We need a small wheeled inspection robot for people who now crawl under parked vehicles, into ducts and through crawl spaces. The operator sets it down, drives it by live video and carries it home in one hand. It has to work with the handset and monitor we already sell: control on 2.4 GHz, video on 5.8 GHz. These places are dark. Expect about 200 a year. It's a professional tool in the middle of the price range, so sensible cost matters, but it shouldn't feel cheap.

It must pass through an opening 380 mm wide and 140 mm high (an aerial may bend), be no longer than 350 mm when it's packed away, and weigh under 5 kg. It should clear 35 mm hoses and turn on the spot, because there's often no room to do anything else. Top speed should be at least 1.2 m/s, but not over 2 m/s, or people overshoot. It has to climb a 25 degree ramp steadily. Customers will also put up to 2.5 kg of their own gear on top, sometimes with a cable into the body, and with that on it should still manage the same ramp for a few metres.

It will get rough use. It'll be driven off 100 mm kerbs, and if it lands on its back it must be able to drive on. Dust and splashed water must stay out, to IP54. I want an hour of mixed driving on a charge, and charging without opening the body.

The designer's answer:

## What the brief asks of the wheels

On a 25 degree ramp, a 5 kg rover on wheels of about 60 mm radius needs 5 × 9.81 × sin 25° × 0.0605 = 1.25 N m in total. That is 0.31 N m a wheel if four are driven. Weight moves to the rear wheels, so I allow them a third more. A motor good for 0.35 N m continuously is then enough only if the mass comes down to about 4 kg, so I set 4.1 kg as my own ceiling.

A 100 mm drop at that mass brings 4.0 J. If the tyres give about 12 mm, the peak is 2 × 4.0 / 0.012 = 670 N, or about 170 N a wheel when all four land together.

## Low, wide and usable on its back

The tyres are 121 mm across and stand above and below a body 59 mm high over lid and floor. The rover can therefore run either way up without a righting mechanism. The floor is 41.5 mm above the ground and the lid 20.5 mm below the tyres' tops.

Four equal rails, 168 × 10 × 3 mm, are screwed through floor and lid into the side walls. Without the lower two the floor would scrape over a kerb's edge. Driven straight off, the rover meets that edge only within 39 mm of its middle, so short rails do. The upper two hold gear by M4 threads, as the lid alone could bend in a kerb drop. The side walls' pockets leave 2 mm, as thick as the ends, which wins back more than half of the rails' 51 g.

Turning on the spot means driving the two sides in opposite directions and scrubbing the tyres sideways. A track much wider than the wheelbase helps. With 275 mm and 190.5 mm, and friction of 0.8, each wheel needs 0.8 × 10.1 N × 95.25 / 137.5 × 0.0605 m = 0.34 N m.

| Choice | Taken | Alternative, and why it loses |
|---|---|---|
| Drive | four gearmotors | two motors with belts: 0.63 N m each on the ramp at 5 kg, well over what this motor size bears for long |
| Wheel support | hub in two bearings | wheel carried by the 6 mm motor shaft: even at the wall's outer face, 170 N × 38.5 mm / 21 mm³ = 310 MPa in a kerb drop, and the gearbox's bearings take the load |
| Body | milled sides, folded ends, flat lid and floor | tub milled from solid: a 7.4 kg block for each; all folded sheet: needs four separate bearing blocks |
| Shock | hollow tyres on foam | sprung arms: more joints to seal, and they take width from the body |

## Keeping kerb loads out of the gearboxes

Each hub runs in two sealed flanged bearings, 12 × 24 × 6 mm, one in each face of a 14 mm side wall. The motor's D shaft slides 8.5 mm into the hub's D hole and only turns it. The bearings' centres are 11 mm apart and the wheel's middle is 40 mm outside the outer one, so that bearing takes (40 + 11) / 11 = 4.6 times the wheel's load. This is the price of a thin wall and a wide body. In a kerb drop it comes to 4.6 × 170 = 780 N, and with gear on to 780 × 6.6 / 4.1 = 1260 N. Stainless bearings of 10 × 19 × 5 mm are rated about 670 N static, and their races could dent. The larger ones, in bearing steel, are rated about 1460 N. They can rust, so their flanges are greased at assembly and again after wet work.

The hub is 7075-T6. At the outer bearing its hollow 12 mm journal sees 170 × 40 / 159 mm³ = 43 MPa, far below yield. A 12 mm hexagon drives the rim and an M5 screw holds it.

The motors are 37 mm units rated 330 rpm at 12 V, with 0.35 N m continuous and 1.4 N m at stall. Each gearbox's axis is 7 mm off its shaft. I lean it 40 degrees towards the body's middle, which frees the ends for camera and switches.

## Filling the box

The motors take the two ends. Between them sit the battery and, behind it, the controller, both on 6 mm spacers so that a dented floor doesn't touch them. The battery stack is 6 + 1.5 + 38 + 4 + 1.5 = 51 mm in 56 mm of inner height. A strap with front and rear tongues holds the pack when the rover is inverted.

The pack is 11.1 V and 5.2 Ah. The charger stops at 12.3 V to leave room for braking current, which leaves an estimated 52 Wh.

Control and video share one flexible whip through a diplexer, so only one aerial has to bend. Toggles, charge socket, charge lamp and folding handle are on the rear wall. The folded handle lies inside the tyres' circle. The camera looks through a clamped window between two lamps, and a closed membrane grommet in the lid can be pierced for a customer's cable.

## Sealing a box that must open

Lid and floor each press a 1.5 mm foam gasket down to 1 mm, where steel rings round the 12 screws stop them. The end walls have their own eight countersunk screws under the gaskets, so the frame stays together with the lid or floor off. The bearings' seals close the axles. Wall joints, panel parts and motor screw heads get soft silicone that peels apart for repairs.

## Making 200 a year

Only the tyre, at 800 a year and with chevron lugs, justifies a mould.

| Piece | Material | Process and what it asks |
|---|---|---|
| End walls | 5052-H32, 2 mm | laser, four bends at 2 mm radius, drilling in a jig, powder coat |
| Side walls | 6061-T6 | milled, anodised; round pocket corners, both bearings in one through bore |
| Lid, floor | 5052-H32, 1.5 mm | laser, powder coat; clinched studs, no threads in sheet |
| Battery tray, strap | 5052-H32, 1.5 mm | laser; brake for the strap |
| Bezel, camera mount | 6061-T6 | milled from both sides, anodised |
| Rail | 6061-T6 | milled, four M4 threads, anodised; one pattern for floor and lid |
| Hub | 7075-T6 | turned, hexagon milled, D hole broached; chip room beyond it |
| Rim | 6061-T6 | turned, milled, anodised; rounded corners in the hexagon |
| Tyre | natural rubber | compression moulded round a loose core |
| Tyre insert | foam | cut from tube |
| Panel gaskets, battery pad | foam | cut from sheet |
| Window and its gasket | polycarbonate, EPDM | cut from sheet |
| Controller | FR4, 2 oz copper | etched and assembled |

Motors, bearings, battery, charger, radios, camera, lamps, switches, handle, whip, grommet and fasteners are bought.

## Order of assembly

1. Fit camera, window and lamps to the front wall.
2. Press the outer bearing on each hub by its inner ring and slide the pair into the side wall with retaining compound. Press on the inner bearing, also by its inner ring. Add circlips and motors.
3. Fit handle, switches, sockets and charge lamp to the rear wall, then screw the four walls together.
4. Load the floor with electronics and battery, screw it on together with its rails, and connect and clip the leads.
5. Put the inserts in the tyres, glue the tyres to the rims, grease the outer bearings' flanges and fit the wheels.
6. Close the lid, screw it down together with its rails and fit the whip.

## Check against the brief

| Target | Verdict |
|---|---|
| Opening 380 × 140 mm | met driving forwards: 339 × 121 mm, whip bent back; in reverse the whip must also flex along its length, to be tested |
| Length 350 mm | met: 312 mm, handle folded, whip upright or bent forward |
| Under 5 kg | met: 4.1 kg ceiling, about 4.08 kg estimated with leads |
| Clear 35 mm | met: 41.5 − 3 = 38.5 mm under the rails; of the 3.5 mm to spare, I expect the tyres to sag about 65 / 670 × 12 = 1.2 mm under gear |
| Turn on the spot | to be tested: without gear 0.34 N m at a friction of 0.8, against 0.35 N m continuous; grippier floors take more, for short turns only; with 2.5 kg on top about 0.54 N m, for short turns only |
| 1.2 to 2 m/s | to be tested with the firmware's cap at 11.1 V: 330 rpm × 11.1/12 × π × 0.121 m / 60 = 1.93 m/s, which leaves only 3% for the motors' spread, so the cap must be set by measured speed; without it a full pack's 12.3 V would give 2.1 m/s |
| 25 degrees, steadily | to be tested: 0.26 N m average and 0.34 N m with the rear allowance, against 0.35 N m continuous; the tyres' rolling drag comes on top and may use up that margin; the motors then need a slower gear ratio, for which the 1.2 m/s leaves room |
| Same ramp with 2.5 kg | to be tested: about 0.55 N m at the rear, more under tall gear, which is above the continuous rating |
| 2.5 kg on top | met on the rails: a kerb drop brings 17 × 25 = 425 N, or 106 N at each of four threads 12 mm from a screw, and 106 × 12 × 66 / 78 / 9 mm³ = 120 MPa; yield is about 275 MPa. On the lid itself, a 50 mm strip less the 19 mm grommet hole would see 25 × 170 / 4 / 11.63 = 91 MPa at rest and 17 times that in the drop; its yield is about 160 MPa |
| Cable into the body | entry met: membrane grommet; **missed inside**: the cable needs a fused plug on the controller, its voltage and current to be asked of the buyer |
| Drives on its back | met without gear on top, whip bent back: about 17 mm under the toggles; the picture is then upside down and the throttle reversed, and radio range with the whip bent under is to be tested, as is driving with the whip bent forward; **missed** with gear more than 17.5 mm above the rails, which keeps tyres off the ground: the buyer must say whether it has to drive on then; if so, gear must stay below that height |
| 100 mm kerbs | to be tested: 4.6 × 170 N = 780 N on the outer bearing, and 780 × 6.6 / 4.1 = 1260 N with gear on, against about 1460 N static. That holds if the tyres give 12 mm and all four land together; a landing on one wheel may still dent the races, with up to 4.6 × 670 = 3100 N even without gear. Unless a closer sum brings that below the rating, the bearings must be larger or further apart. The lower rails take the scraping over the kerb's edge |
| IP54 | to be tested |
| One hour | met at an assumed 40 W: 52 / 40 = 1.3 h; the average is to be measured |
| Existing handset | both bands provided; the handset's protocol is to be asked of the buyer, pairing and range to be tested |
| Charging closed | met: rear socket |
| Carried in one hand | **missed** for large hands: the folding handle is 90 mm wide inside, and such a hand about 95 mm across the knuckles; the bail must be widened |
| Dark places | to be tested: two 5 mm LED lamps |
| Cost | not costed; parts and work are to be priced at 200 a year before release |

The firmware is to cap the motors' mean voltage at 11.1 V or less, against the full-pack speed; that firmware, with mixing, braking and current limits, is still to be written. On a long loaded climb the motors are likely to overheat, and about 15 degrees is the steady limit with the gear on. The firmware reckons their heat from current and time and cuts the current before that, even if the climb ends there, and early enough that they can still brake the rover on its way back down. Its limits are to be found by trial. A kerb drop multiplies the gear's weight about 17 times, which is why the upper rails hold it and not the lid. They rise 3 mm above the lid: that keeps 20.5 − 3 = 17.5 mm free for a landing on its back, in which the tyres give about 12 mm. Gear needs a stiff plate or bars across the 180 mm between the rails, clear of the grommet, and M4 screws that reach at most 3 mm into them. Changing the battery means undoing 12 screws and lifting off the upper rails, with any gear, and the lid, then undoing the strap's four nuts. The body has no breather, so it must bear pressure changes as it warms and cools. A failing cell's gas could burst it, so it needs a splash-proof relief vent sized for that.

## Hot cells, the gear's cable and large hands: still to be drawn

Three parts are still missing: the model that follows has neither the relief vent, nor the fused plug, nor the wider bail. The vent's area has to be worked out from the gas that the chosen cells give off and the pressure that the body bears; the plug waits for the buyer's figures. All three hold up the release, as does the firmware with its speed cap and the cut in motor current. They have 20 g before the 4.1 kg ceiling; beyond it the ramp must be worked out again.

design.py (build123d, millimetres) builds the pieces and their assembly, and ends with product, the parts list, where each made piece names the folder of its shop programs. Its other words: bodies: what moves as one, the first standing still; joins: how the copies of a body hold; joints: a tree, each at 0 in the pose drawn; holds_by: the pair that keeps a setting, or hand, or load; loose: taken away before the rest moves; flexible: thin and springy; rolls: how it runs on the floor; cables: drawn only; order: each copy with the way it comes from, and how far; show: about six seconds of the product at work; along: threaded on before the wire is fixed; flexes: a piece that bends as the hinge; carries: the load of its use; yearly: how many are made in a year; spec: the ratings, loads, sizes and flows of such a product. Part 1 of 2:

FILE: design.py
"""Four-wheel inspection rover with a front camera, two lamps and a whip antenna."""
from math import cos, radians, sin

from build123d import *


# Body
BODY_W, BODY_L, WALL_H, BEVEL = 198, 256, 54, 8
MID = 71  # height of the walls' middle
SKIN, BEND_R = 2, 2  # sheet of the end walls
FLANGE = 28  # from an end wall's face to the edge of its flanges
PANEL_T, PANEL_R = 1.5, 5  # lid and floor
PANEL_L = BODY_L - 2 * BEVEL
GASKET_T, GASKET_SET, STOP_D, STOP_HOLE = 1.5, 1, 6, 5.5  # foam, squeezed until the screws bear on steel rings that its holes grip
SCREW_X, END_SCREW_Y, SIDE_SCREW_Y = 90, 111, 78
SCREW_IN = BODY_L / 2 - END_SCREW_Y
SIDE_SCREWS = (-END_SCREW_Y, -SIDE_SCREW_Y, 0, SIDE_SCREW_Y, END_SCREW_Y)
PANEL_SCREWS = [(x, y) for x in (-SCREW_X, SCREW_X) for y in SIDE_SCREWS] + [(0, -END_SCREW_Y), (0, END_SCREW_Y)]
RAIL_SCREWS = [(x, y) for x, y in PANEL_SCREWS if abs(y) < END_SCREW_Y]  # these hold the rails too
EDGE_SCREWS = [(x, y) for x, y in PANEL_SCREWS if abs(y) == END_SCREW_Y]
RAIL_W, RAIL_L, RAIL_T, RAIL_EDGE, RAIL_SINK_D, RAIL_SINK = 10, 168, 3, 2, 5.5, 1.8
GEAR_HOLES = (-66, -12, 12, 66)  # M4 threads, each 12 mm from a screw
FRAME_X, FRAME_Y, FRAME_SINK, FRAME_THREAD_L = 94, 106, 5.7, 6.5  # the walls' own screws, under lid and floor
SUNK_HEAD = 2.24  # a countersunk head, in screw diameters
CLEAR = {2.5: 3.2, 3: 3.4, 4: 4.5, 5: 5.5}  # clearance holes; those for M2.5 take up the play of the bends
PITCH = {2: 0.4, 2.5: 0.45, 4: 0.7, 5: 0.8}  # coarse threads
RUN_OUT = 2.5  # pitches of tap drill under a blind thread
CLINCH_D, CLINCH_THREAD_L = 4.2, 4.5  # blind self-clinching M2.5 nuts
GROMMET_Y, GROMMET_D, GROMMET_HOLE, GROMMET_BORE, GROMMET_LIP = 42, 25, 19, 14, 3
GROMMET_FIT, CAP_FIT = 0.4, 0.2  # squeeze on the diameter
LID_Z = MID + WALL_H / 2 + GASKET_SET
FLOOR_TOP = MID - WALL_H / 2 - GASKET_SET
FLOOR_Z = FLOOR_TOP - PANEL_T

# Wheels
TYRE_D, TYRE_W, WHEELBASE, TRACK = 121, 64, 190.5, 275
AXLE_Z = TYRE_D / 2
CROWN, LUG_H, LUG_SIDE, LUG_DOWN, LUGS = 5, 4, 1.5, 15, 16
LUG = [(0, -14.5), (11, -1.5), (23, 5.5), (33, 7.5), (33, 14.5), (23, 13), (11, 7), (0, -4)]  # across and along the tread
SIPES, SIPE_W, SIPE_DEPTH = (10, 23), 2, 2
TYRE_WALL, BEAD_W, BEAD_D = 2, 3, 73  # the beads are stretched on their seat
SEAT_D, SEAT_W, RIM_D, RIM_W = 74, 56, 78, 60
RIM_BORE, DISC_T, DISC_HOLES, DISC_HOLE_D, DISC_PCD = 70, 7, 6, 16, 44
INSERT_D, INSERT_BORE, INSERT_W = 106, 71, 44  # stretched over the rim; its edges press into the tread
HEX_AF, HEX_PLAY, HEX_DEPTH, HEX_R = 12, 0.1, 4, 2  # 12 mm wheel hexagon
HUB_D, NECK_D, NECK_L, HUB_EDGE = 15, 13.5, 4, 0.5
NOSE_D, NOSE_L, HUB_THREAD_L, WASHER_T = 13, 5, 9.5, 1
WHEEL_OUT = (TRACK - BODY_W) / 2

# 37D gearmotor: 6 mm D shaft 22 long, 12 mm spigot 6 long, M3 holes on a 31 mm circle that take 3 mm of screw
GEARBOX_D, GEARBOX_L, CAN_D, CAN_L, SHAFT_OFFSET, MOTOR_PCD = 37, 22, 33, 31, 7, 31
SPIGOT_D, SPIGOT_L, SHAFT_D, SHAFT_L, FLAT_L, FLAT_AT = 12, 6, 6, 22, 15.5, 2.5
MOTOR_TAG, TAG_L, MOTOR_THREAD_L = 11, 5, 4.5
MOTOR_LEAN = 40  # each gearbox leans toward the body's middle, clear of camera and switches
MOTOR_SCREWS = [(MOTOR_PCD / 2 * sin(radians(a)), SHAFT_OFFSET + MOTOR_PCD / 2 * cos(radians(a))) for a in (-90, -30, 30, 90)]

# Side walls
SIDE_T, SIDE_L, SIDE_BEVEL, SIDE_WEB = 14, BODY_L - 2 * SKIN, 9.2, 2
STEP_L, STEP_H = FLANGE - SKIN + 0.5, SKIN + 0.2  # with room for powder coat and sealant
POCKET_L, POCKET_H, POCKET_R, POCKET_AT = 63, 46, 6, 36.5
BOSS_D, BOSS_T, BOSS_BORE, BOSS_OPEN, HEAD_D, HEAD_DEPTH = 40, 24, 27.5, 5, 6.5, 2  # the motors' seats, open on the shaft's side, and counterbores for their screws
RELIEF_W, RELIEF_L, RELIEF_DEPTH, SIDE_THREAD_L = 16, 13, 5, 7
AXLES = [Location((s * WHEELBASE / 2, AXLE_Z - MID), s * MOTOR_LEAN) for s in (-1, 1)]

# Each hub runs in two sealed F6901 flanged ball bearings; the motor's shaft slides into its D hole and only turns it
BEARING_BORE, BEARING_D, BEARING_W, BEARING_FLANGE_D, BEARING_FLANGE_T, BEARING_EDGE = 12, 24, 6, 26.5, 1.5, 0.3
BEARING_SEAT, JOURNAL_D = BEARING_D + 0.02, BEARING_BORE + 0.01  # H7 with retaining compound, and k6
GROOVE_D, GROOVE_W, CIRCLIP_T, END_PLAY = 11.5, 1.1, 1, 0.1  # DIN 471, 12 x 1
JOURNAL_L, MOUTH_D, MOUTH_L, DRIVE_L, DRIVE_PLAY, PILOT_D, PILOT_L = 19, 6.3, 7, 9, 0.05, 5, 25
GROOVE_AT = SIDE_T + 2 * BEARING_FLANGE_T + END_PLAY
HUB_L = WHEEL_OUT - DISC_T / 2 + HEX_DEPTH - BEARING_FLANGE_T

# Camera and lamps
BEZEL_W, BEZEL_H, BEZEL_T, BEZEL_EDGE = 62, 38, 6, 2.5
EYE_D, EYE_MOUTH, BEZEL_SCREWS, SINK_D = 15, 19.5, (37, 18.5), 9
WINDOW_D, WINDOW_T, RECESS_D = 24, 1.5, 24.6
PACKING_BORE, PACKING_T, PACKING_SET = 18, 2, 1.6  # the window's gasket, free and squeezed
RECESS_DEPTH = WINDOW_T + PACKING_SET
MOUNT_W, MOUNT_H, MOUNT_T, MOUNT_R, MOUNT_BORE, MOUNT_THREAD_L = 46, 34, 16, 3, 22, 9.5
CHANNEL_W, CHANNEL_DEPTH = 23, 2.5  # room for the parts on the camera's board
CAMERA_SIZE, CAMERA_HOLES, CAMERA_THREAD_L, LENS_D, LENS_L = 32, 28, 5.5, 14, 18.5  # 32 mm board camera
LAMP_X, LAMP_UP, LAMP_D, LAMP_OUT, LAMP_HOLE = 55.5, 7, 11.5, 4, 8.4
CAMERA_T, CAMERA_PLUG, CAMERA_PLUG_UP, LAMP_THREAD_L, LED_IN, LED_LEGS = 1.6, 4, 12, 8, 5, 4

# Rear wall
SWITCH_X, THROW = (-36, 55), 10
SWITCH_HOLE, PIVOT_H, SWITCH_TAG, SWITCH_DEPTH = 6.2, 3.5, 2.4, 17  # miniature toggle, M6 bush
ANTENNA_X, WHIP_L, WHIP_D, WHIP_TIP_D, WHIP_TAPER = 82.5, 160, 11, 5, (78, 117)
SMA_D, SMA_HOLE, SMA_OUT, SMA_TAIL, PLUG_AT, ELBOW_OUT = 6.35, 6.7, 9, (8, 7), 3, 19  # SMA, 1/4-36
WHIP_FOOT = 25  # from the elbow to where the whip starts to bend
JACK_X, JACK_HOLE, JACK_BORE, JACK_DEPTH, CHARGE_LAMP_X = 77, 8.4, 5.7, 13, 34
CAP_D, CAP_TAB = 12, 14
HANDLE_D, HANDLE_SPAN, HANDLE_DROP, HANDLE_R, HANDLE_UP = 8, 98, 30, 6, 10  # folded, it lies inside the tyres' circle
FOOT_X, FOOT_W, FOOT_H, PIVOT_OUT, FOOT_THREAD_L = 62, 14, 18, 12, 7

# On the floor
SPACER_L, STUD_D, STUD_L = 6, 3, 18
DECK_Z = FLOOR_TOP + SPACER_L  # tray and board stand clear of dents in the floor
BATTERY, BATTERY_Y = (70, 57, 38), -32  # six 18650 cells, at the pack's largest size
BATTERY_Z = DECK_Z + PANEL_T
PAD_L, PAD_T, PAD_SET = 60, 6, 4
STRAP_W, STRAP_L, STRAP_HOLE, STRAP_HOLES, TONGUE_W, TONGUE_H, TONGUE_R = 36, 110, 3.8, (98, 22), 24, 16, 3
STRAP_IN = (BATTERY[0] + 1, BATTERY[1] + 1)
STRAP_H = BATTERY[2] + PAD_SET + PANEL_T
RECEIVER, TRANSMITTER, CHARGER, DIPLEXER, MODULE_X = (22, 35, 12), (22, 36, 8), (22, 44, 12), (18, 24, 6), 70
BOARD, BOARD_R, BOARD_Y, BOARD_HOLES, BOARD_HOLE_D = (110, 64, 1.6), 3, 37, (100, 54), 3.5
POSTS = [Pos(0, y) * at for y, holes in ((BOARD_Y, BOARD_HOLES), (BATTERY_Y, STRAP_HOLES)) for at in GridLocations(*holes, 2, 2)]
CLIP, CLIP_WINDOW, CLIP_Z = (10, 10, 7), (7, 4), {"lamp": 86, "motor": 72}
SERIES = {"XT30": 5, "VH": 3.96, "XH": 2.5, "PH": 2, "ZH": 1.5}  # pitches of the plugs
PLUGS = {  # middle on the board, angle, series, pins; each kind of circuit has a plug of its own
    "battery": (-24, -25, 0, "XT30", 2), "charge": (15, -25, 0, "XH", 2), "main switch": (25.5, -25, 0, "XH", 3),
    "left motors": (-48, 0, 270, "VH", 4), "right motors": (48, 0, 90, "VH", 4),
    "lamp switch": (-22, 27, 0, "PH", 3), "video": (-36, 27, 0, "ZH", 2), "receiver": (32, 27, 0, "XH", 4),
    "left lamp": (-10, 27, 0, "PH", 2), "right lamp": (2, 27, 0, "PH", 2)}

UP = (Align.CENTER, Align.CENTER, Align.MIN)
DOWN = (Align.CENTER, Align.CENTER, Align.MAX)


def tapped_hole(d, depth):
    Hole(d / 2, depth)
    Hole((d - PITCH[d]) / 2, depth + RUN_OUT * PITCH[d])


def frame_seats():
    """Countersunk screws hold both flanges of an end wall on the side walls."""
    return [Rot(0, a, 0) * Pos(x, BODY_L / 2 - FRAME_Y, WALL_H / 2) for a in (0, 180) for x in (-FRAME_X, FRAME_X)]


def end_wall_blank():
    """Channel with bevelled corners; the origin is the middle of its face, the flanges point along +y."""
    with BuildPart() as wall:
        with BuildSketch(Plane.YZ) as section:
            with Locations((FLANGE, 0)):
                Rectangle(2 * FLANGE, WALL_H)
            chamfer(section.vertices().group_by(Axis.X)[0], BEVEL)
            fillet(section.vertices().filter_by_position(Axis.X, 0, BEVEL), BEND_R + SKIN)
            offset(amount=-SKIN, mode=Mode.SUBTRACT)
            split(bisect_by=Plane.YZ.offset(FLANGE), keep=Keep.BOTTOM)
        extrude(amount=BODY_W / 2, both=True)
        with Locations((-SCREW_X, SCREW_IN), (SCREW_X, SCREW_IN)):
            Hole(CLEAR[2.5] / 2)
        with Locations((0, SCREW_IN)):
            Hole(CLINCH_D / 2)
        with Locations(*frame_seats()):
            CounterSinkHole(CLEAR[2.5] / 2, FRAME_SINK / 2, 2 * SKIN, counter_sink_angle=90)
    return wall.part


def make_front_wall():
    with BuildPart() as wall:
        add(end_wall_blank())
        with BuildSketch(Plane.XZ):
            Circle(EYE_D / 2)
            with GridLocations(*BEZEL_SCREWS, 2, 2):
                Circle(CLEAR[4] / 2)
            with Locations((-LAMP_X, LAMP_UP), (LAMP_X, LAMP_UP)):
                Circle(LAMP_HOLE / 2)
        extrude(amount=-SKIN, mode=Mode.SUBTRACT)
    return wall.part


def switch_seats():
    """The toggles stand on the rear wall's upper bevel."""
    return [Location((-x, BEVEL / 2, (WALL_H - BEVEL) / 2), (45, 0, 0)) for x in SWITCH_X]


def make_rear_wall():
    with BuildPart() as wall:
        add(end_wall_blank())
        with BuildSketch(Plane.XZ):
            with Locations((ANTENNA_X, 0)):
                Circle(SMA_HOLE / 2)
            with Locations((-FOOT_X, HANDLE_UP), (FOOT_X, HANDLE_UP)):
                Circle(CLEAR[4] / 2)
            with Locations((-JACK_X, 0)):
                Circle(JACK_HOLE / 2)
            with Locations((-CHARGE_LAMP_X, 0)):
                Circle(LAMP_HOLE / 2)
        extrude(amount=-SKIN, mode=Mode.SUBTRACT)
        with Locations(*switch_seats()):
            Hole(SWITCH_HOLE / 2, 2 * SKIN)
    return wall.part


def make_side_wall():
    """Lies on its outer face, with y up."""
    with BuildPart() as wall:
        with BuildSketch() as outline:
            Rectangle(SIDE_L, WALL_H)
            chamfer(outline.vertices(), SIDE_BEVEL)
            with GridLocations(SIDE_L, WALL_H, 2, 2):  # steps for the end walls' flanges
                Rectangle(2 * STEP_L, 2 * STEP_H, mode=Mode.SUBTRACT)
        extrude(amount=SIDE_T)
        with BuildSketch(Plane.XY.offset(SIDE_WEB)):
            with GridLocations(2 * POCKET_AT, 0, 2, 1):
                RectangleRounded(POCKET_L, POCKET_H, POCKET_R)
        extrude(amount=SIDE_T, mode=Mode.SUBTRACT)
        with BuildSketch(Plane.XY.offset(SIDE_T)):
            with GridLocations(SIDE_L, 0, 2, 1):  # room for the antenna socket
                SlotOverall(2 * RELIEF_L, RELIEF_W)
        extrude(amount=-RELIEF_DEPTH, mode=Mode.SUBTRACT)
        with Locations(*AXLES):
            with Locations((0, SHAFT_OFFSET, SIDE_T)):
                Cylinder(BOSS_D / 2, BOSS_T - SIDE_T, align=UP)
            with Locations((0, 0, SIDE_T)):
                Cylinder(BOSS_BORE / 2, BOSS_T, align=UP, mode=Mode.SUBTRACT)
            with Locations((0, -BOSS_OPEN, SIDE_T)):  # the bore would leave a knife edge here
                Box(BOSS_D, BOSS_D, BOSS_T, align=(Align.CENTER, Align.MAX, Align.MIN), mode=Mode.SUBTRACT)
            with Locations(Rot(180, 0, 0), Pos(0, 0, SIDE_T)):
                CounterSinkHole(BEARING_SEAT / 2, BEARING_D / 2 + BEARING_EDGE, counter_sink_angle=90)
            with Locations(*MOTOR_SCREWS), Locations(Rot(180, 0, 0)):
                CounterBoreHole(CLEAR[3] / 2, HEAD_D / 2, HEAD_DEPTH)
        for s in (-1, 1):
            for places, inset, depth in ((SIDE_SCREWS, SCREW_X, SIDE_THREAD_L), ((-FRAME_Y, FRAME_Y), FRAME_X, FRAME_THREAD_L)):
                with Locations(*[Location((x, s * WALL_H / 2, BODY_W / 2 - inset), (-s * 90, 0, 0)) for x in places]):
                    tapped_hole(2.5, depth)
    return wall.part


def panel_outline():
    with BuildSketch() as outline:
        RectangleRounded(BODY_W, PANEL_L, PANEL_R)
        with Locations(*PANEL_SCREWS):
            Circle(CLEAR[2.5] / 2, mode=Mode.SUBTRACT)
    return outline.sketch


def make_lid():
    with BuildPart() as lid:
        extrude(panel_outline(), PANEL_T)
        with Locations((0, GROMMET_Y)):
            Hole(GROMMET_HOLE / 2)
    return lid.part


def make_floor():
    with BuildPart() as floor:
        extrude(panel_outline(), PANEL_T)
        with Locations(*POSTS):
            Hole(STUD_D / 2)
    return floor.part


def make_gasket():
    with BuildPart() as gasket:
        with BuildSketch():
            add(panel_outline())
            RectangleRounded(BODY_W - 2 * SIDE_T, BODY_L - 2 * FLANGE, PANEL_R, mode=Mode.SUBTRACT)
            with Locations(*PANEL_SCREWS):
                Circle(STOP_HOLE / 2, mode=Mode.SUBTRACT)
        extrude(amount=GASKET_T)
    return gasket.part


def make_rail():
    """Runner under the floor, or holder for gear on the lid; the screws' heads lie inside it."""
    with BuildPart() as rail:
        Box(RAIL_W, RAIL_L, RAIL_T, align=UP)
        chamfer(rail.edges().filter_by(Axis.X).group_by(Axis.Z)[-1], RAIL_EDGE)
        with Locations(*[(0, y, RAIL_T) for y in (-SIDE_SCREW_Y, 0, SIDE_SCREW_Y)]):
            CounterBoreHole(CLEAR[2.5] / 2, RAIL_SINK_D / 2, RAIL_SINK)
        with Locations(*[(0, y, 0) for y in GEAR_HOLES]):
            Hole(4 / 2)
    return rail.part


def make_bezel():
    with BuildPart() as bezel:
        Box(BEZEL_W, BEZEL_H, BEZEL_T, align=UP)
        chamfer(bezel.edges().group_by(Axis.Z)[-1], BEZEL_EDGE)
        with Locations((0, 0, BEZEL_T)):
            CounterSinkHole(EYE_D / 2, EYE_MOUTH / 2, counter_sink_angle=90)
            with GridLocations(*BEZEL_SCREWS, 2, 2):
                CounterSinkHole(CLEAR[4] / 2, SINK_D / 2, counter_sink_angle=90)
        Cylinder(RECESS_D / 2, RECESS_DEPTH, align=UP, mode=Mode.SUBTRACT)
    return bezel.part


def make_window():
    with BuildPart() as window:
        Cylinder(WINDOW_D / 2, WINDOW_T, align=UP)
    return window.part


def make_window_gasket():
    with BuildPart() as gasket:
        Cylinder(WINDOW_D / 2, PACKING_T, align=UP)
        Hole(PACKING_BORE / 2)
    return gasket.part


def make_camera_mount():
    """Takes the bezel's screws at z = 0 and carries the camera on four pads at its back."""
    with BuildPart() as mount:
        with BuildSketch():
            RectangleRounded(MOUNT_W, MOUNT_H, MOUNT_R)
            Circle(MOUNT_BORE / 2, mode=Mode.SUBTRACT)
        extrude(amount=-MOUNT_T)
        with BuildSketch(Plane.XY.offset(-MOUNT_T)):
            Rectangle(MOUNT_W, CHANNEL_W)
            Rectangle(CHANNEL_W, MOUNT_H)
        extrude(amount=CHANNEL_DEPTH, mode=Mode.SUBTRACT)
        with GridLocations(*BEZEL_SCREWS, 2, 2):
            tapped_hole(4, MOUNT_THREAD_L)
        with Locations((0, 0, -MOUNT_T)), GridLocations(CAMERA_HOLES, CAMERA_HOLES, 2, 2):
            tapped_hole(2, CAMERA_THREAD_L)
    return mount.part


def drive_hole():
    """Takes the motor's 6 mm D shaft."""
    with BuildSketch() as hole:
        Circle((SHAFT_D + DRIVE_PLAY) / 2)
        split(bisect_by=Plane.XZ.offset(-FLAT_AT - DRIVE_PLAY / 2))
    return hole.sketch


def make_hub():
    """The origin is the shoulder that meets the outer bearing; the journal points along -z."""
    with BuildPart() as hub:
        Cylinder(JOURNAL_D / 2, JOURNAL_L, align=DOWN)
        chamfer(hub.edges().sort_by(Axis.Z)[0], HUB_EDGE)
        with Locations((0, 0, -GROOVE_AT)):
            Cylinder(JOURNAL_D / 2, GROOVE_W, align=DOWN, mode=Mode.SUBTRACT)
            Cylinder(GROOVE_D / 2, GROOVE_W, align=DOWN)
        Cylinder(NECK_D / 2, NECK_L, align=UP)
        with Locations((0, 0, NECK_L)):
            Cylinder(HUB_D / 2, HUB_L - NOSE_L - NECK_L, align=UP)
        chamfer(hub.edges().filter_by(GeomType.CIRCLE).group_by(SortBy.RADIUS)[-1], HUB_EDGE)
        with BuildSketch(Plane.XY.offset(HUB_L)):
            RegularPolygon(HEX_AF / 2, 6, major_radius=False)
            Circle(NOSE_D / 2, mode=Mode.INTERSECT)
        extrude(amount=-NOSE_L)
        with Locations((0, 0, HUB_L)):
            tapped_hole(5, HUB_THREAD_L)
        with Locations((0, 0, -JOURNAL_L)):
            Hole(MOUTH_D / 2, MOUTH_L)
            Hole(PILOT_D / 2, PILOT_L)
        with BuildSketch(Plane.XY.offset(MOUTH_L - JOURNAL_L)):
            add(drive_hole())
        extrude(amount=DRIVE_L, mode=Mode.SUBTRACT)
    return hub.part

def make_rim():
    """The hexagon opens toward -z, the body's side."""
    with BuildPart() as rim:
        Cylinder(RIM_D / 2, RIM_W)
        Cylinder(RIM_D / 2, SEAT_W, mode=Mode.SUBTRACT)
        Cylinder(SEAT_D / 2, SEAT_W)
        Hole(RIM_BORE / 2)
        Cylinder(RIM_BORE / 2, DISC_T)
        Hole(CLEAR[5] / 2)
        with PolarLocations(DISC_PCD / 2, DISC_HOLES):
            Hole(DISC_HOLE_D / 2)
        with BuildSketch(Plane.XY.offset(-DISC_T / 2)) as socket:
            RegularPolygon((HEX_AF + HEX_PLAY) / 2, 6, major_radius=False)
            fillet(socket.vertices(), HEX_R)
        extrude(amount=HEX_DEPTH, mode=Mode.SUBTRACT)
    return rim.part


def tyre_section(under, side, corner, foot):
    """Lies `under` below the lugs' crown and `side` inside their ends; its flanks slope in to the half width `foot`."""
    top, half = TYRE_D / 2 - under, TYRE_W / 2 - side
    flank = [(top - CROWN, half), (TYRE_D / 2 - LUG_DOWN, half), (RIM_D / 2, foot), (BEAD_D / 2, foot)]
    with BuildSketch() as section:
        with BuildLine():
            Polyline(*flank, *[(r, -w) for r, w in reversed(flank)])
            ThreePointArc((top - CROWN, half), (top, 0), (top - CROWN, -half))
        make_face()
        fillet(section.vertices().group_by(Axis.X)[-1], corner)
    return section.sketch


def make_tyre_room():
    with BuildPart() as room:
        with BuildSketch(Plane.XZ):
            add(tyre_section(LUG_H + TYRE_WALL, LUG_SIDE + TYRE_WALL, 2, SEAT_W / 2 - BEAD_W))
        revolve()
    return room.part


def make_tyre():
    """Hollow carcass with two staggered rows of notched chevron lugs."""
    with BuildPart() as lug:
        with BuildSketch(Plane.XZ.rotated((0, 0, -45))):
            add(tyre_section(0, 0, 1.5, SEAT_W / 4))
            with Locations(*[(TYRE_D / 2 - CROWN * (2 * across / TYRE_W) ** 2, across) for across in SIPES]):
                Rectangle(2 * SIPE_DEPTH, SIPE_W, mode=Mode.SUBTRACT)
        revolve(revolution_arc=90)
        with BuildSketch(Plane.YZ):
            Polygon(*[(along, across) for across, along in LUG], align=None)
        extrude(amount=TYRE_D, dir=(1, 0, 0), mode=Mode.INTERSECT)
    with BuildPart() as tyre:
        with BuildSketch(Plane.XZ):
            add(tyre_section(LUG_H, LUG_SIDE, 4, SEAT_W / 2))
        revolve()
        pair = (lug.part, lug.part.mirror(Plane.XY))
        add([pair[k % 2].rotate(Axis.Z, 180 * k / LUGS, transform=True) for k in range(2 * LUGS)])
        add(make_tyre_room(), mode=Mode.SUBTRACT)
    return tyre.part


def make_tyre_insert():
    with BuildPart() as insert:
        Cylinder(INSERT_D / 2, INSERT_W)
        Hole(INSERT_BORE / 2)
    return insert.part


def make_battery_tray():
    with BuildPart() as tray:
        with BuildSketch():
            RectangleRounded(STRAP_L, STRAP_IN[1], PANEL_R)
            with GridLocations(*STRAP_HOLES, 2, 2):
                Circle(STRAP_HOLE / 2, mode=Mode.SUBTRACT)
        extrude(amount=PANEL_T)
    return tray.part

def make_battery_strap():
    """A hat over the battery, with a tongue bent down before it and one behind."""
    (x, y), t = (size / 2 for size in STRAP_IN), PANEL_T
    with BuildPart() as strap:
        with BuildSketch(Plane.XZ) as hat:
            Polygon((0, STRAP_H - t), (x, STRAP_H - t), (x, 0), (STRAP_L / 2, 0), (STRAP_L / 2, t), (x + t, t), (x + t, STRAP_H), (0, STRAP_H), align=None)
            for corner, radius in (((x, STRAP_H - t), BEND_R), ((x + t, t), BEND_R), ((x, 0), BEND_R + t), ((x + t, STRAP_H), BEND_R + t)):
                fillet(hat.vertices().sort_by_distance(corner)[0], radius)
            mirror(about=Plane.YZ)
        extrude(amount=STRAP_W / 2, both=True)
        with BuildSketch(Plane.YZ):
            with Locations((0, STRAP_H - TONGUE_H)):
                RectangleRounded(2 * (y + t), 2 * TONGUE_H, BEND_R + t)
                RectangleRounded(2 * y, 2 * (TONGUE_H - t), BEND_R, mode=Mode.SUBTRACT)
            split(bisect_by=Plane.XZ.offset(TONGUE_H - STRAP_H), keep=Keep.BOTTOM)
        extrude(amount=TONGUE_W / 2, both=True)
        fillet(strap.edges().filter_by(Axis.Z).sort_by_distance((0, 0, STRAP_H))[:4], TONGUE_R)
        with GridLocations(*STRAP_HOLES, 2, 2):
            Hole(STRAP_HOLE / 2)
    return strap.part


def make_battery_pad():
    with BuildPart() as pad:
        with BuildSketch():
            RectangleRounded(PAD_L, STRAP_W, 2)
        extrude(amount=PAD_T)
    return pad.part


def make_controller():
    with BuildPart() as board:
        with BuildSketch():
            RectangleRounded(*BOARD[:2], BOARD_R)
            with GridLocations(*BOARD_HOLES, 2, 2):
                Circle(BOARD_HOLE_D / 2, mode=Mode.SUBTRACT)
        extrude(amount=BOARD[2])
    return board.part


# Bought parts, at their catalogue sizes

def turned(*outline):
    """A round part from its (diameter, z) corners."""
    with BuildPart() as part:
        with BuildSketch(Plane.XZ):
            Polygon(*[(d / 2, z) for d, z in outline], align=None)
        revolve()
    return part.part


def with_socket(screw, key, top):
    with BuildPart() as part:
        add(screw)
        with BuildSketch(Plane.XY.offset(top)):
            RegularPolygon(key / 2, 6, major_radius=False)
        extrude(amount=-0.6 * key, mode=Mode.SUBTRACT)
    return part.part


def make_button_screw(d, length):
    head, high, key = {2.5: (4.7, 1.4, 1.5), 3: (5.7, 1.65, 2), 4: (7.6, 2.2, 2.5), 5: (9.5, 2.75, 3)}[d]
    with BuildPart() as screw:
        with BuildSketch(Plane.XZ):
            with BuildLine():
                Polyline((head / 2, high / 6), (head / 2, 0), (d / 2, 0), (d / 2, -length), (0, -length), (0, high), (0.65 * key, high))
                RadiusArc((0.65 * key, high), (head / 2, high / 6), head / 2)
            make_face()
        revolve()
    return with_socket(screw.part, key, high)


def make_countersunk_screw(d, length):
    head, key = SUNK_HEAD * d, {2.5: 1.5, 4: 2.5}[d]
    return with_socket(turned((0, 0), (head, 0), (d, (d - head) / 2), (d, -length), (0, -length)), key, 0)


def make_nut(d, flats, high):
    with BuildPart() as nut:
        with BuildSketch():
            RegularPolygon(flats / 2, 6, major_radius=False)
            Circle(d / 2, mode=Mode.SUBTRACT)
        extrude(amount=high)
    return nut.part


def ring(bore, outside, high):
    return turned((bore, 0), (outside, 0), (outside, high), (bore, high))


def make_lock_nut():
    with BuildPart() as nut:
        add(make_nut(3, 5.5, 2.4))
        add(turned((3, 2.4), (5.2, 2.4), (5.2, 3.6), (4.4, 4), (3, 4)))
    return nut.part


def make_gearmotor():
    """The origin is where the shaft leaves the mounting face."""
    with BuildPart() as motor:
        with Locations((0, SHAFT_OFFSET)):
            Cylinder(GEARBOX_D / 2, GEARBOX_L, align=DOWN)
            Cylinder(CAN_D / 2, GEARBOX_L + CAN_L, align=DOWN)
            with Locations((0, 0, -GEARBOX_L - CAN_L)):
                Cylinder(5, 3, align=DOWN)
                with GridLocations(0, 2 * MOTOR_TAG, 1, 2):
                    Box(3, 0.6, TAG_L, align=DOWN)
        Cylinder(SPIGOT_D / 2 - 0.02, SPIGOT_L, align=UP)
        Hole(SHAFT_D / 2 + 0.02, 10)
        with Locations(*MOTOR_SCREWS):
            Hole(3 / 2, MOTOR_THREAD_L)
    return motor.part


def make_motor_shaft():
    with BuildPart() as shaft:
        add(turned((0, -10), (SHAFT_D - 0.02, -10), (SHAFT_D - 0.02, SHAFT_L - 0.3), (SHAFT_D - 0.6, SHAFT_L), (0, SHAFT_L)))
        with Locations((0, FLAT_AT + SHAFT_D / 2, SHAFT_L)):
            Box(SHAFT_D, SHAFT_D, FLAT_L, align=DOWN, mode=Mode.SUBTRACT)
    return shaft.part


def make_bearing():
    """Outer ring with balls and seals, and inner ring; the flange stands on z = 0."""
    top, foot, edge = BEARING_FLANGE_T, BEARING_FLANGE_T - BEARING_W, BEARING_EDGE
    outer = turned((15.5, foot), (BEARING_D - 2 * edge, foot), (BEARING_D, foot + edge), (BEARING_D, 0), (BEARING_FLANGE_D, 0), (BEARING_FLANGE_D, top),
                   (21.5, top), (21.5, top - edge), (15.5, top - edge))
    inner = turned((BEARING_BORE, foot), (15, foot), (15, top), (BEARING_BORE + 2 * edge, top), (BEARING_BORE, top - edge))
    return outer, inner


def make_circlip():
    with BuildPart() as clip:
        with BuildSketch():
            Circle(GROOVE_D / 2 + 1.6)
            with Locations((0, GROOVE_D / 2 + 1)):
                RectangleRounded(7, 4, 1.2)
                with GridLocations(4, 0, 2, 1), Locations((0, 0.4)):
                    Circle(0.75, mode=Mode.SUBTRACT)
            Circle(GROOVE_D / 2, mode=Mode.SUBTRACT)
            Rectangle(1.2, GROOVE_D, align=(Align.CENTER, Align.MIN), mode=Mode.SUBTRACT)
        extrude(amount=CIRCLIP_T)
    return clip.part


def make_handle():
    """Swings about the x axis and hangs along -y."""
    half = HANDLE_SPAN / 2
    side = [(FOOT_X + FOOT_W / 2, 0), (half, 0), (half, -HANDLE_DROP)]
    with BuildPart() as handle:
        with BuildLine() as path:
            FilletPolyline(*side, *[(-x, y) for x, y in reversed(side)], radius=HANDLE_R)
        with BuildSketch(Plane.YZ.offset(side[0][0])):
            Circle(HANDLE_D / 2)
        sweep(path=path.line)
    return handle.part


def make_handle_foot():
    with BuildPart() as foot:
        Box(FOOT_W, FOOT_W, FOOT_H, align=UP)
        fillet(foot.edges().filter_by(Axis.X).group_by(Axis.Z)[-1], 5)
        Hole(4 / 2, FOOT_THREAD_L)
        with Locations(Location((0, 0, PIVOT_OUT), (0, 90, 0))):
            Hole(HANDLE_D / 2 + 0.05)
    return foot.part


def make_charge_cap():
    """A plug under a disc, with a tab to pull it by."""
    with BuildPart() as cap:
        with BuildSketch(Plane.XY.offset(2)):
            Circle(CAP_D / 2)
            with Locations((0, -CAP_TAB / 2)):
                SlotOverall(CAP_TAB, 8, rotation=90)
        extrude(amount=2)
        add(turned((0, -3), (JACK_BORE - 1, -3), (JACK_BORE + CAP_FIT, -2), (JACK_BORE + CAP_FIT, 2), (0, 2)))
    return cap.part


def make_camera():
    with BuildPart() as camera:
        Box(CAMERA_SIZE, CAMERA_SIZE, CAMERA_T, align=DOWN)
        with GridLocations(CAMERA_HOLES, CAMERA_HOLES, 2, 2):
            Hole(1.1)
        with Locations((0, CAMERA_PLUG_UP, -CAMERA_T)):
            Box(9, 4, CAMERA_PLUG, align=DOWN)  # plug for supply and video
        add(turned((0, 0), (16, 0), (16, 10), (12, 10), (12, 14), (LENS_D, 14), (LENS_D, LENS_L), (11, LENS_L), (7, LENS_L - 2), (0, LENS_L - 1)))
    return camera.part


def make_lamp_holder():
    return turned((6, -LAMP_THREAD_L), (8, -LAMP_THREAD_L), (8, 0), (LAMP_D, 0), (LAMP_D, LAMP_OUT - 0.8), (LAMP_D - 1.2, LAMP_OUT), (8.6, LAMP_OUT),
                  (5.1, 0), (5.1, 1 - LED_IN), (6, 1 - LED_IN))


def make_led():
    with BuildPart() as led:
        Cylinder(2.9, 1, align=UP)
        Cylinder(2.5, 6.1, align=UP)
        with Locations((0, 0, 6.1)):
            Sphere(2.5)
        with GridLocations(2.5, 0, 2, 1):
            Box(0.5, 0.5, LED_LEGS, align=DOWN)
    return led.part


def make_switch():
    with BuildPart() as switch:
        with Locations((0, 0, -SKIN)):
            Box(13, 7.8, 11, align=DOWN)
            Cylinder(3, 7, align=UP)
            with GridLocations(2 * SWITCH_TAG, 0, 2, 1):
                Box(0.8, 2, SWITCH_DEPTH - SKIN, align=DOWN)
        with Locations((0, 0, PIVOT_H - 2)):
            Cylinder(2.05, 4, align=UP, mode=Mode.SUBTRACT)
    return switch.part


def make_switch_lever():
    with BuildPart() as lever:
        Sphere(2)
        Cone(1.1, 1.25, 10.5, align=UP)
        fillet(lever.edges().sort_by(Axis.Z)[-1], 1)
    return lever.part


def make_antenna_socket():
    """Right-angle bulkhead; its cable leaves along +x."""
    with BuildPart() as socket:
        with Locations((0, 0, -SKIN)):
            Cylinder(SMA_D / 2, SKIN + SMA_OUT, align=UP)
            Box(8, 8, 8, align=DOWN)
        with BuildSketch(Plane.YZ), Locations((0, -SMA_TAIL[1])):
            Circle(1.8)
        extrude(amount=SMA_TAIL[0])
    return socket.part


def make_antenna_base():
    """Right-angle SMA plug; the whip stands on it along +y."""
    with BuildPart() as base:
        add(turned((SMA_D, PLUG_AT), (10, PLUG_AT), (10, ELBOW_OUT), (0, ELBOW_OUT), (0, SMA_OUT), (SMA_D, SMA_OUT)))
        with BuildSketch(Plane.XZ.offset(-WHIP_FOOT)), Locations((0, ELBOW_OUT)):
            Circle(WHIP_D / 2)
        extrude(amount=WHIP_FOOT + 6)
    return base.part


def make_whip():
    """The origin is the elbow of its plug."""
    thick, thin = WHIP_TAPER
    with BuildPart() as whip:
        add(turned((0, WHIP_FOOT), (WHIP_D, WHIP_FOOT), (WHIP_D, thick - 6), (WHIP_D - 0.6, thick), (WHIP_TIP_D, thin), (WHIP_TIP_D, WHIP_L - 13),
                   (WHIP_TIP_D - 0.6, WHIP_L - 12), (WHIP_TIP_D, WHIP_L - 11), (WHIP_TIP_D, WHIP_L), (0, WHIP_L)))
        fillet(whip.edges().sort_by(Axis.Z)[-1], 2)
    return whip.part


def make_grommet():
    top, neck = PANEL_T + GROMMET_LIP, GROMMET_HOLE + GROMMET_FIT
    with BuildPart() as grommet:
        add(turned((0, 0), (GROMMET_BORE, 0), (GROMMET_BORE, -2), (GROMMET_HOLE, -2), (GROMMET_HOLE + 1.6, 0), (neck, 0), (neck, PANEL_T),
                   (GROMMET_D, PANEL_T), (GROMMET_D, top), (GROMMET_BORE, top), (GROMMET_BORE, 0.8), (0, 0.8)))
        fillet(grommet.edges().group_by(Axis.Z)[-1], 1.8)
    return grommet.part


def make_cable_clip():
    """Wires run along y and go in through the slit."""
    with BuildPart() as clip:
        Box(*CLIP, align=UP)
        with Locations((0, 0, CLIP[2] / 2)):
            Box(CLIP_WINDOW[0], CLIP[1], CLIP_WINDOW[1], mode=Mode.SUBTRACT)
            Box(0.8, CLIP[1], CLIP[2], align=UP, mode=Mode.SUBTRACT)
    return clip.part


def make_block(size):
    """Battery pack, charger or radio module."""
    with BuildPart() as block:
        Box(*size, align=UP)
        fillet(block.edges().filter_by(Axis.X), size[2] / 5)
    return block.part


# Places: z points out of each wall
FRONT_WALL = Location((0, -BODY_L / 2, MID))
REAR_WALL = Location((0, BODY_L / 2, MID), (0, 0, 180))
FRONT, REAR = FRONT_WALL * Rot(90, 0, 0), REAR_WALL * Rot(90, 0, 0)
CORNERS = {"front left": (-1, -1), "rear left": (-1, 1), "front right": (1, -1), "rear right": (1, 1)}
AXLE = [Plane((s * BODY_W / 2, e * WHEELBASE / 2, AXLE_Z), (0, s, 0), (s, 0, 0)).location for s, e in CORNERS.values()]
TREAD_TURN = (9, 9, 20, 20)  # each tyre's place round its rim
TYRES = [Plane((s * TRACK / 2, e * WHEELBASE / 2, AXLE_Z), (0, -1, 0), (-1, 0, 0)).location * Rot(0, 0, turn)
         for (s, e), turn in zip(CORNERS.values(), TREAD_TURN)]
MOTORS = [axle * Rot(0, 0, s * e * MOTOR_LEAN) for axle, (s, e) in zip(AXLE, CORNERS.values())]
FLIP = Rot(180, 0, 0)
BEARINGS = [axle * at for axle in AXLE for at in (Pos(), Pos(0, 0, -SIDE_T) * FLIP)]
LAMPS = [FRONT * Pos(s * LAMP_X, LAMP_UP) for s in (-1, 1)] + [REAR * Pos(-CHARGE_LAMP_X, 0)]
SWITCHES = [REAR_WALL * seat for seat in switch_seats()]
SOCKET = REAR * Pos(ANTENNA_X, 0)
ELBOW = Pos(-ANTENNA_X, BODY_L / 2 + ELBOW_OUT, MID)
JACK = REAR * Pos(-JACK_X, 0)
PIVOT = REAR * Pos(0, HANDLE_UP, PIVOT_OUT)
FEET = [REAR * Pos(s * FOOT_X, HANDLE_UP) for s in (-1, 1)]
CAMERA = FRONT * Pos(0, 0, -SKIN - MOUNT_T)
GASKETS = [Pos(0, 0, z) for z in (FLOOR_TOP, LID_Z - GASKET_SET)]
RAIL_SEATS = [Pos(0, 0, FLOOR_Z) * FLIP, Pos(0, 0, LID_Z + PANEL_T)]
TRANSMITTER_AT, DIPLEXER_AT, RECEIVER_AT, CHARGER_AT = (Pos(s * MODULE_X, y, FLOOR_TOP) for s in (-1, 1) for y in (BATTERY_Y, BOARD_Y))
CLIPS = {(s, use): Location((s * (BODY_W / 2 - SIDE_T), 0, z), (0, -s * 90, 0)) for s in (-1, 1) for use, z in CLIP_Z.items()}


if __name__ == "__main__":
    side_wall, gasket, tyre, insert, rim, hub = make_side_wall(), make_gasket(), make_tyre(), make_tyre_insert(), make_rim(), make_hub()
    motor, shaft, circlip, (outer_ring, inner_ring) = make_gearmotor(), make_motor_shaft(), make_circlip(), make_bearing()
    holder, led, switch, lever, foot = make_lamp_holder(), make_led(), make_switch(), make_switch_lever(), make_handle_foot()
    panel_screw, motor_screw, lock_nut, clip = make_button_screw(2.5, 8), make_button_screw(3, 25), make_lock_nut(), make_cable_clip()
    rail, rail_screw = make_rail(), make_button_screw(2.5, 10)
    handle_screw, wheel_screw = make_button_screw(4, 8), make_button_screw(5, 12)
    bezel_screw, frame_screw = make_countersunk_screw(4, 16), make_countersunk_screw(2.5, 6)
    camera_screw = with_socket(turned((0, 2), (3.8, 2), (3.8, 0), (2, 0), (2, -6), (0, -6)), 1.5, 2)
    clinch_nut = turned((2.5, -0.9), (CLINCH_D, -0.9), (CLINCH_D, 0), (6.3, 0), (6.3, 1.5), (3.8, 1.5), (3.8, 6), (0, 6), (0, 5.5), (2.5, 5.5))
    stud = turned((0, 0), (STUD_D, 0), (STUD_D, STUD_L), (0, STUD_L))
    washer, spacer, stop = ring(5.3, 10, WASHER_T), ring(3.2, 6, SPACER_L), ring(3, STOP_D, GASKET_SET)
    thin_nut, switch_nut = make_nut(8, 13, 4), make_nut(6, 8, 1.6)
    jack = turned((0, -JACK_DEPTH), (6.5, -JACK_DEPTH), (6.5, -8), (8, -8), (8, 0), (10, 0), (10, 2), (JACK_BORE, 2), (JACK_BORE, -7), (0, -7))
    assembly = Compound(children=[
        FRONT_WALL * make_front_wall(),  # Front wall-1
        REAR_WALL * make_rear_wall(),  # Rear wall-1
        *[Plane((s * BODY_W / 2, 0, MID), (0, -s, 0), (-s, 0, 0)).location * side_wall for s in (-1, 1)],  # Side wall
        *[wall * at * Pos(0, 0, (2.5 * SUNK_HEAD - FRAME_SINK) / 2) * frame_screw for wall in (FRONT_WALL, REAR_WALL) for at in frame_seats()],  # Frame screw
        Pos(0, 0, FLOOR_Z) * make_floor(),  # Floor-1
        Pos(0, 0, LID_Z) * make_lid(),  # Lid-1
        *[at * Pos(0, 0, (GASKET_SET - GASKET_T) / 2) * gasket for at in GASKETS],  # Gasket
        *[at * Pos(x, y) * stop for at in GASKETS for x, y in PANEL_SCREWS],  # Stop ring
        *[at * Pos(x, 0, 0) * rail for at in RAIL_SEATS for x in (-SCREW_X, SCREW_X)],  # Rail
        *[at * Pos(x, y, RAIL_T - RAIL_SINK) * rail_screw for at in RAIL_SEATS for x, y in RAIL_SCREWS],  # Rail screw
        *[Pos(x, y, LID_Z + PANEL_T) * panel_screw for x, y in EDGE_SCREWS],  # Lid screw
        *[Pos(x, y, FLOOR_Z) * FLIP * panel_screw for x, y in EDGE_SCREWS],  # Floor screw
        *[wall * Rot(0, a, 0) * Pos(0, SCREW_IN, SKIN - WALL_H / 2) * clinch_nut for wall in (FRONT_WALL, REAR_WALL) for a in (0, 180)],  # Clinch nut
        Pos(0, GROMMET_Y, LID_Z) * make_grommet(),  # Grommet-1
        FRONT * make_bezel(),  # Bezel-1
        FRONT * Pos(0, 0, PACKING_SET) * make_window(),  # Window-1
        FRONT * Pos(0, 0, (PACKING_SET - PACKING_T) / 2) * make_window_gasket(),  # Window gasket-1

        *[FRONT * at * Pos(0, 0, BEZEL_T) * bezel_screw for at in GridLocations(*BEZEL_SCREWS, 2, 2)],  # Bezel screw
        FRONT * Pos(0, 0, -SKIN) * make_camera_mount(),  # Camera mount-1
        CAMERA * make_camera(),  # Camera-1
        *[CAMERA * at * Pos(0, 0, -CAMERA_T) * FLIP * camera_screw for at in GridLocations(CAMERA_HOLES, CAMERA_HOLES, 2, 2)],  # Camera screw
        *[at * holder for at in LAMPS],  # Lamp holder
        *[at * Pos(0, 0, -LED_IN) * led for at in LAMPS[:2]],  # LED
        LAMPS[2] * Pos(0, 0, -LED_IN) * led,  # Charge lamp-1
        *[at * Pos(0, 0, -SKIN) * FLIP * thin_nut for at in LAMPS],  # Lamp nut
        *[at * switch for at in SWITCHES],  # Toggle switch
        *[at * Pos(0, 0, PIVOT_H) * Rot(0, -THROW, 0) * lever for at in SWITCHES],  # Toggle lever
        *[at * switch_nut for at in SWITCHES],  # Switch nut
        SOCKET * Rot(0, 0, 180) * make_antenna_socket(),  # Antenna socket-1
        SOCKET * make_nut(SMA_D, 8, 1.8),  # Socket nut-1
        SOCKET * make_antenna_base(),  # Antenna base-1
        ELBOW * make_whip(),  # Antenna whip-1
        JACK * jack,  # Charge socket-1
        JACK * Pos(0, 0, -SKIN) * FLIP * thin_nut,  # Charge socket nut-1
        JACK * make_charge_cap(),  # Charge cap-1
        PIVOT * make_handle(),  # Handle-1
        *[at * foot for at in FEET],  # Handle foot
        *[at * Pos(0, 0, -SKIN) * FLIP * handle_screw for at in FEET],  # Handle screw
        *[at * Pos(0, 0, -BOSS_T) * motor for at in MOTORS],  # Gearmotor
        *[at * Pos(0, 0, -BOSS_T) * shaft for at in AXLE],  # Motor shaft
        *[at * Pos(x, y, -HEAD_DEPTH) * motor_screw for at in MOTORS for x, y in MOTOR_SCREWS],  # Motor screw
        *[at * outer_ring for at in BEARINGS],  # Bearing outer ring
        *[at * inner_ring for at in BEARINGS],  # Bearing inner ring
        *[at * Pos(0, 0, BEARING_FLANGE_T) * hub for at in AXLE],  # Hub
        *[at * Pos(0, 0, BEARING_FLANGE_T - GROOVE_AT - CIRCLIP_T) * circlip for at in AXLE],  # Circlip
        *[at * Pos(0, 0, WHEEL_OUT) * rim for at in AXLE],  # Rim
        *[at * tyre for at in TYRES],  # Tyre
        *[at * insert for at in TYRES],  # Tyre insert
        *[at * Pos(0, 0, WHEEL_OUT + DISC_T / 2) * washer for at in AXLE],  # Wheel washer
        *[at * Pos(0, 0, WHEEL_OUT + DISC_T / 2 + WASHER_T) * wheel_screw for at in AXLE],  # Wheel screw
        *[at * Pos(0, 0, FLOOR_Z) * stud for at in POSTS],  # Stud
        *[at * Pos(0, 0, FLOOR_TOP) * spacer for at in POSTS],  # Spacer
        Pos(0, BOARD_Y, DECK_Z) * make_controller(),  # Controller-1
        *[at * Pos(0, 0, DECK_Z + BOARD[2]) * lock_nut for at in POSTS[:4]],  # Board nut
        Pos(0, BATTERY_Y, DECK_Z) * make_battery_tray(),  # Battery tray-1
        Pos(0, BATTERY_Y, BATTERY_Z) * make_block(BATTERY),  # Battery-1
        Pos(0, BATTERY_Y, BATTERY_Z + STRAP_H - PANEL_T - PAD_T) * make_battery_pad(),  # Battery pad-1
        Pos(0, BATTERY_Y, BATTERY_Z) * make_battery_strap(),  # Battery strap-1
        *[at * Pos(0, 0, BATTERY_Z + PANEL_T) * lock_nut for at in POSTS[4:]],  # Strap nut
        CHARGER_AT * make_block(CHARGER),  # Charger-1
        RECEIVER_AT * make_block(RECEIVER),  # Receiver-1
        TRANSMITTER_AT * make_block(TRANSMITTER),  # Video transmitter-1
        DIPLEXER_AT * make_block(DIPLEXER),  # Diplexer-1
        *[at * clip for at in CLIPS.values()],  # Cable clip
    ])


def named(piece, *numbers):
    return [f"{piece}-{n}" for n in numbers]

def put(copies, way, travel=40):
    return {"put": copies, "from": way, "travel": travel}


def made(folder, material, finish):
    return {"folder": folder, "material": material, "finish": finish}


def tapped(d, pitch, start, end, male=False):
    return {"male": male, "d": d, "pitch": pitch, "from": start, "to": end}


def side_steps(n, s):
    """One side wall with its bearings, hubs and motors. Each bearing is pressed on its hub by the inner ring; the outer ring slides into the wall."""
    a, b, out, back = 2 * n - 1, 2 * n, [s, 0, 0], [-s, 0, 0]
    bearing = {k: put([f"Bearing outer ring-{k}", f"Bearing inner ring-{k}"], back) for k in range(2 * a - 1, 2 * b + 1)}
    return [{"put": [f"Side wall-{n}"]},
            *[step for k in (a, b) for step in ({"group": f"axle {k}", "steps": [{"put": [f"Hub-{k}"]}, bearing[2 * k - 1]]}, put([f"@axle {k}"], out), bearing[2 * k])],
            put(named("Circlip", a, b), back),
            *[put([f"Gearmotor-{k}", f"Motor shaft-{k}"], back) for k in (a, b)], put(named("Motor screw", *range(4 * a - 3, 4 * b + 1)), out)]


def wheel_steps(n, s):
    out = [s, 0, 0]
    # The insert is folded in through the bead, and the tyre stretched over the rim's lip
    return [{"group": f"cover {n}", "steps": [{"put": [f"Tyre-{n}"]}, put([f"Tyre insert-{n}"], out, 70)]},
            {"group": f"wheel {n}", "steps": [{"put": [f"Rim-{n}"]}, put([f"@cover {n}"], out, 70)]},
            put([f"@wheel {n}"], out, 70), put([f"Wheel washer-{n}"], out), put([f"Wheel screw-{n}"], out)]


def pads(plug):
    x, y, angle, series, pins = PLUGS[plug]
    return row(Pos(x, BOARD_Y + y, DECK_Z + BOARD[2]) * Rot(0, 0, angle), SERIES[series], pins)


def row(at, pitch, count=2):
    """Terminals side by side along x."""
    return [(at * Pos((k - (count - 1) / 2) * pitch, 0)).position for k in range(count)]


def leads(d, colours, starts, out, route, ends, into):
    """Wires that leave their terminals along `out`, follow one route side by side and arrive along `into`."""
    wires, across = [], starts[-1] - starts[0] + ends[-1] - ends[0]
    for k, (start, end, colour) in enumerate(zip(starts, ends, colours)):
        aside = across / max(across.length, 1) * 1.2 * d * (k - (len(starts) - 1) / 2)
        points = [start, *[Vector(point) + aside for point in route], end]
        ways = [out, *[(b - a).normalized() for a, b in zip(points, points[2:])], into]
        wires.append({"d": d, "finish": f"{colour} plastic", "through": [["frame", point, way] for point, way in zip(points, ways)]})
    return wires


def clipped(s, use):
    """A straight stretch forward through a cable clip."""
    return [(CLIPS[s, use] * Pos(0, k * CLIP[1], CLIP[2] / 2)).position for k in (1, 0, -1)]


def end_of(at, size, way):
    """The middle of a module's rear (1) or front (-1) face."""
    return at * Pos(0, way * size[1] / 2, size[2] / 2)
